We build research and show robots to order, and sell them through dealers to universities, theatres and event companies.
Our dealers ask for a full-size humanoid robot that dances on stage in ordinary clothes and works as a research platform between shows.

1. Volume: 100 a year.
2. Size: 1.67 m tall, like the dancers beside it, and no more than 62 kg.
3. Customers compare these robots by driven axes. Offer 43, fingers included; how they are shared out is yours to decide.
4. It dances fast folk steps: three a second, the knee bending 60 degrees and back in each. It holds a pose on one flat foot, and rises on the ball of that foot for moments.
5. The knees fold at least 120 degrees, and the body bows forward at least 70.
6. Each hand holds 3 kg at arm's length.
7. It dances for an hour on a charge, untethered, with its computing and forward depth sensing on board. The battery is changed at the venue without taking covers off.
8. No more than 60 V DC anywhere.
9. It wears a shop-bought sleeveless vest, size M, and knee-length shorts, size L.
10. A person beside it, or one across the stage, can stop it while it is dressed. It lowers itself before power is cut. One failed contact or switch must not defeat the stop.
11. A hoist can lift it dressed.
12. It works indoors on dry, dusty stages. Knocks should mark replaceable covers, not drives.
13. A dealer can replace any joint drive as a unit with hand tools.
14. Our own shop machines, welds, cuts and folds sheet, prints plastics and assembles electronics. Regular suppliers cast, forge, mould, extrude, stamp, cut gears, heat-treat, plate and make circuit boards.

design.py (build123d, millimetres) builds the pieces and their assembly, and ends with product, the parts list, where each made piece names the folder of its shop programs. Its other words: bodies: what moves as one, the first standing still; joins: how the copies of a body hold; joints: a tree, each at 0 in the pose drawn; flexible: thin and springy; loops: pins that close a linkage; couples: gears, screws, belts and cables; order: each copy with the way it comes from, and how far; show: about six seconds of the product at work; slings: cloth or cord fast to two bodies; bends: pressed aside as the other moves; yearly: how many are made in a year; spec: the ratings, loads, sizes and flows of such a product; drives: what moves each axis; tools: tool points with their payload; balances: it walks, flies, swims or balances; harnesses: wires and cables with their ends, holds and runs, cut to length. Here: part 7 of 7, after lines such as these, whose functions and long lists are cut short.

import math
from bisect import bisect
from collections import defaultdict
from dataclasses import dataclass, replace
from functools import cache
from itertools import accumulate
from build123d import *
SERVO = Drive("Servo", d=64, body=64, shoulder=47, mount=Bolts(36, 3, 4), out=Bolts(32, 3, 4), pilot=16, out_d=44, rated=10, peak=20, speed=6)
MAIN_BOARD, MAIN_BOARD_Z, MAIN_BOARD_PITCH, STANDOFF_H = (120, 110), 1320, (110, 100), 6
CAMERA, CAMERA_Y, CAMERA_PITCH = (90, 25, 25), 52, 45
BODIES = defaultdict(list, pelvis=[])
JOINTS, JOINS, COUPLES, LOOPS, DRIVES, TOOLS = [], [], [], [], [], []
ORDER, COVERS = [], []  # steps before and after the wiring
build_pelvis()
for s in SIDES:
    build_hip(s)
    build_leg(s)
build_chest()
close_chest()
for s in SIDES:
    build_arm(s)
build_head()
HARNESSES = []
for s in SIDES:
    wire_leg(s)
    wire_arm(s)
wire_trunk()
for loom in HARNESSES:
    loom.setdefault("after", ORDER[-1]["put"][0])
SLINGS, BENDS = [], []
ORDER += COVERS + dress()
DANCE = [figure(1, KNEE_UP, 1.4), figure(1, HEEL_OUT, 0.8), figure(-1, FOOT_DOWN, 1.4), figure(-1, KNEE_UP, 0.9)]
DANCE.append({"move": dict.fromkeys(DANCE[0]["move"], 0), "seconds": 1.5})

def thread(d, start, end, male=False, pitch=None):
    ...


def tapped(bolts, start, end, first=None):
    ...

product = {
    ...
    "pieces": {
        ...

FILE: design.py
        "Charge cap": {"bought": "rubber dust cap for an XT30 socket", "material": "silicone rubber", "finish": "black rubber", "grams": 0.8},
        "Motion computer": {"bought": "compact PC, 12 V 45 W", "material": "aluminium", "finish": "dark grey paint", "grams": 650},
        "Vision computer": {"bought": "AI computing module 16 GB on its carrier, 12 V 25 W", "material": "aluminium", "finish": "dark grey paint", "grams": 260},
        "Power board": {"folder": "power_board", "material": "FR4", "finish": "green"},
        "Control board": {"folder": "control_board", "material": "FR4", "finish": "green"},
        "Brake resistor": {"bought": "wirewound brake resistor 2.2 ohms in an aluminium case, 500 J a pulse, with leads", "material": "aluminium", "finish": "aluminium", "grams": 32},
        "Standoff": {"bought": "hexagon standoff M3 x 6, male-female", "material": "brass", "finish": "brass", "grams": 1.3, "threads": [thread(3, (0, 0, 0), (0, 0, -4.5), True), thread(3, (0, 0, STANDOFF_H), (0, 0, 0.8))]},
        "Fan": {"bought": "axial fan 40 x 40 x 10, 12 V 1 W, 11 m3/h", "material": "pbt, glass-filled", "finish": "black plastic", "grams": 14},
        "Hoist eye": {"bought": "forged lifting ring with M6 shank, 75 kg, stainless A2", "material": "stainless steel", "finish": "stainless steel", "grams": 20, "threads": [thread(6, (0, 0, 0), (0, 0, -8), True)]},
        "Button body": {"bought": "mushroom stop button 22 mm, 40 mm head, twist release, 2 NC", "material": "pa6", "finish": "black plastic", "grams": 30, "threads": [thread(22, (0, 0, 0), (0, 0, -13), True, 1.5)]},
        "Button head": {"bought": "mushroom stop button 22 mm, 40 mm head, twist release, 2 NC", "material": "pa6", "finish": "#b3173a plastic", "grams": 14},
        "Button nut": {"bought": "fixing ring M22 x 1.5", "material": "pa6", "finish": "grey plastic", "grams": 3, "threads": [thread(22, (0, 0, 0), (0, 0, 5), False, 1.5)]},
        "Stop receiver": {"bought": "radio stop receiver 868 MHz, 12 V, two relay contacts that open on a stop or a lost link", "material": "ABS", "finish": "grey plastic", "grams": 18, "threads": [thread(8, (0, 0, 3), (0, 0, 9), True)]},
        "Aerial": {"bought": "loop aerial 868 MHz", "material": "ABS", "finish": "black plastic", "grams": 6, "threads": [thread(8, (0, 0, 0), (0, 0, 7))]},
        "Right palm": {"bought": "five-fingered hand with six self-locking linear servos and twelve joints, 48 V, CAN FD with terminator, 540 g", "material": "aluminium", "finish": "white paint", "grams": 390, "threads": tapped(SERVO.out, 0, -7)},
        "Right palm pad": {"bought": "five-fingered hand with six self-locking linear servos and twelve joints, 48 V, CAN FD with terminator, 540 g", "material": "rubber", "finish": "#30343a rubber", "grams": 25},
        "Left palm": {"bought": "five-fingered hand with six self-locking linear servos and twelve joints, 48 V, CAN FD with terminator, 540 g", "material": "aluminium", "finish": "white paint", "grams": 390, "threads": tapped(SERVO.out, 0, -7)},
        "Left palm pad": {"bought": "five-fingered hand with six self-locking linear servos and twelve joints, 48 V, CAN FD with terminator, 540 g", "material": "rubber", "finish": "#30343a rubber", "grams": 25},
        "Thumb base": {"bought": "five-fingered hand with six self-locking linear servos and twelve joints, 48 V, CAN FD with terminator, 540 g", "material": "aluminium", "finish": "#30343a paint", "grams": 15},
        "Phalanx": {"bought": "five-fingered hand with six self-locking linear servos and twelve joints, 48 V, CAN FD with terminator, 540 g", "material": "aluminium", "finish": "white paint", "grams": 10},
        "Fingertip": {"bought": "five-fingered hand with six self-locking linear servos and twelve joints, 48 V, CAN FD with terminator, 540 g", "material": "aluminium", "finish": "white paint", "grams": 8},
        "Fingertip pad": {"bought": "five-fingered hand with six self-locking linear servos and twelve joints, 48 V, CAN FD with terminator, 540 g", "material": "rubber", "finish": "#30343a rubber", "grams": 2},
        "Finger link": {"bought": "five-fingered hand with six self-locking linear servos and twelve joints, 48 V, CAN FD with terminator, 540 g", "material": "steel", "finish": "steel", "grams": 2},
        "Depth camera": {"bought": "stereo depth camera 90 x 25 x 25, USB 5 V 3 W", "material": "aluminium", "finish": "black paint", "grams": 75, "threads": [thread(3, (x, 0, 0), (x, 0, -7)) for x in (-CAMERA_PITCH / 2, CAMERA_PITCH / 2)]},
        "Vest": {"bought": "sleeveless vest of stretch jersey, size M", "material": "knitted fabric", "finish": "#1b2839 fabric", "grams": 170, "flexible": True},
        "Shorts waistband": {"bought": "knee-length shorts with an elastic band, size L", "grams": 20, "material": "cotton fabric", "finish": "#f4f3f1 fabric", "flexible": True},
        "Shorts right half": {"bought": "knee-length shorts with an elastic band, size L", "grams": 94, "material": "cotton fabric", "finish": "#f4f3f1 fabric", "flexible": True},
        "Shorts right hem": {"bought": "knee-length shorts with an elastic band, size L", "grams": 6, "material": "cotton fabric", "finish": "#f4f3f1 fabric", "flexible": True},
        "Shorts left half": {"bought": "knee-length shorts with an elastic band, size L", "grams": 94, "material": "cotton fabric", "finish": "#f4f3f1 fabric", "flexible": True},
        "Shorts left hem": {"bought": "knee-length shorts with an elastic band, size L", "grams": 6, "material": "cotton fabric", "finish": "#f4f3f1 fabric", "flexible": True},
        "Arm strap": {"bought": "hook-and-loop cable strap 16 x 250", "material": "nylon webbing", "finish": "black fabric", "grams": 4},
        "Arm tie": {"bought": "hook-and-loop cable strap 5 x 250", "material": "nylon webbing", "finish": "black fabric", "grams": 1},
        "Wrist strap": {"bought": "hook-and-loop cable strap 14 x 250", "material": "nylon webbing", "finish": "black fabric", "grams": 3},
        "Tie mount": {"bought": "self-adhesive cable tie mount 12.5 x 12.5", "material": "pa66", "finish": "black plastic", "grams": 0.25},
        "Hip roll drive strap": {"bought": "hook-and-loop cable strap 8 x 400", "material": "nylon webbing", "finish": "black fabric", "grams": 3},
        "Hip yaw drive strap": {"bought": "hook-and-loop cable strap 8 x 400", "material": "nylon webbing", "finish": "black fabric", "grams": 3},
        "Floor grommet": {"bought": "rubber grommet strip for a wall of 10, cut to line a slot 44 x 12", "material": "rubber EPDM", "finish": "black rubber", "grams": 1.5},
        "Deck grommet": {"bought": "rubber grommet strip for a wall of 8, cut to line a slot 28 x 16", "material": "rubber EPDM", "finish": "black rubber", "grams": 0.7},
        "Front grommet": {"bought": "rubber grommet for a hole 20, wall 5", "material": "rubber EPDM", "finish": "black rubber", "grams": 0.7},
        "Back grommet": {"bought": "rubber grommet strip for a wall of 5, cut to line a slot 84 x 30", "material": "rubber EPDM", "finish": "black rubber", "grams": 1.5},
        "Screw M2.5x6": {"bought": "ISO4762 M2.5x6"},
        "Screw M2.5x14": {"bought": "ISO4762 M2.5x14"},
        "Screw M2.5x20": {"bought": "ISO4762 M2.5x20"},
        "Screw M3x6": {"bought": "ISO4762 M3x6"},
        "Screw M3x8": {"bought": "ISO4762 M3x8"},
        "Screw M3x10": {"bought": "ISO4762 M3x10"},
        "Screw M3x12": {"bought": "ISO4762 M3x12"},
        "Screw M3x14": {"bought": "ISO4762 M3x14"},
        "Screw M3x16": {"bought": "ISO4762 M3x16"},
        "Screw M3x20": {"bought": "ISO4762 M3x20"},
        "Screw M3x25": {"bought": "ISO4762 M3x25"},
        "Screw M3x30": {"bought": "ISO4762 M3x30"},
        "Screw M4x10": {"bought": "ISO4762 M4x10"},
        "Screw M4x12": {"bought": "ISO4762 M4x12"},
        "Screw M4x14": {"bought": "ISO4762 M4x14"},
        "Screw M4x16": {"bought": "ISO4762 M4x16"},
        "Screw M4x20": {"bought": "ISO4762 M4x20"},
        "Screw M4x40": {"bought": "ISO4762 M4x40"},
        "Screw M5x10": {"bought": "ISO4762 M5x10"},
        "Screw M5x14": {"bought": "ISO4762 M5x14"},
        "Screw M5x16": {"bought": "ISO4762 M5x16"},
        "Screw M6x16": {"bought": "ISO4762 M6x16"},
        "Screw M6x20": {"bought": "ISO4762 M6x20"},
    },
    "bodies": dict(BODIES),
    "joins": JOINS,
    "joints": JOINTS,
    "loops": LOOPS,
    "couples": COUPLES,
    "drives": DRIVES,
    "tools": TOOLS,
    "balances": True,  # without power it folds
    "slings": SLINGS,
    "bends": BENDS,
    "harnesses": HARNESSES,
    "order": ORDER,
    "show": DANCE,
    "spec": {"grams": 62000, "volts": 46.8},
}
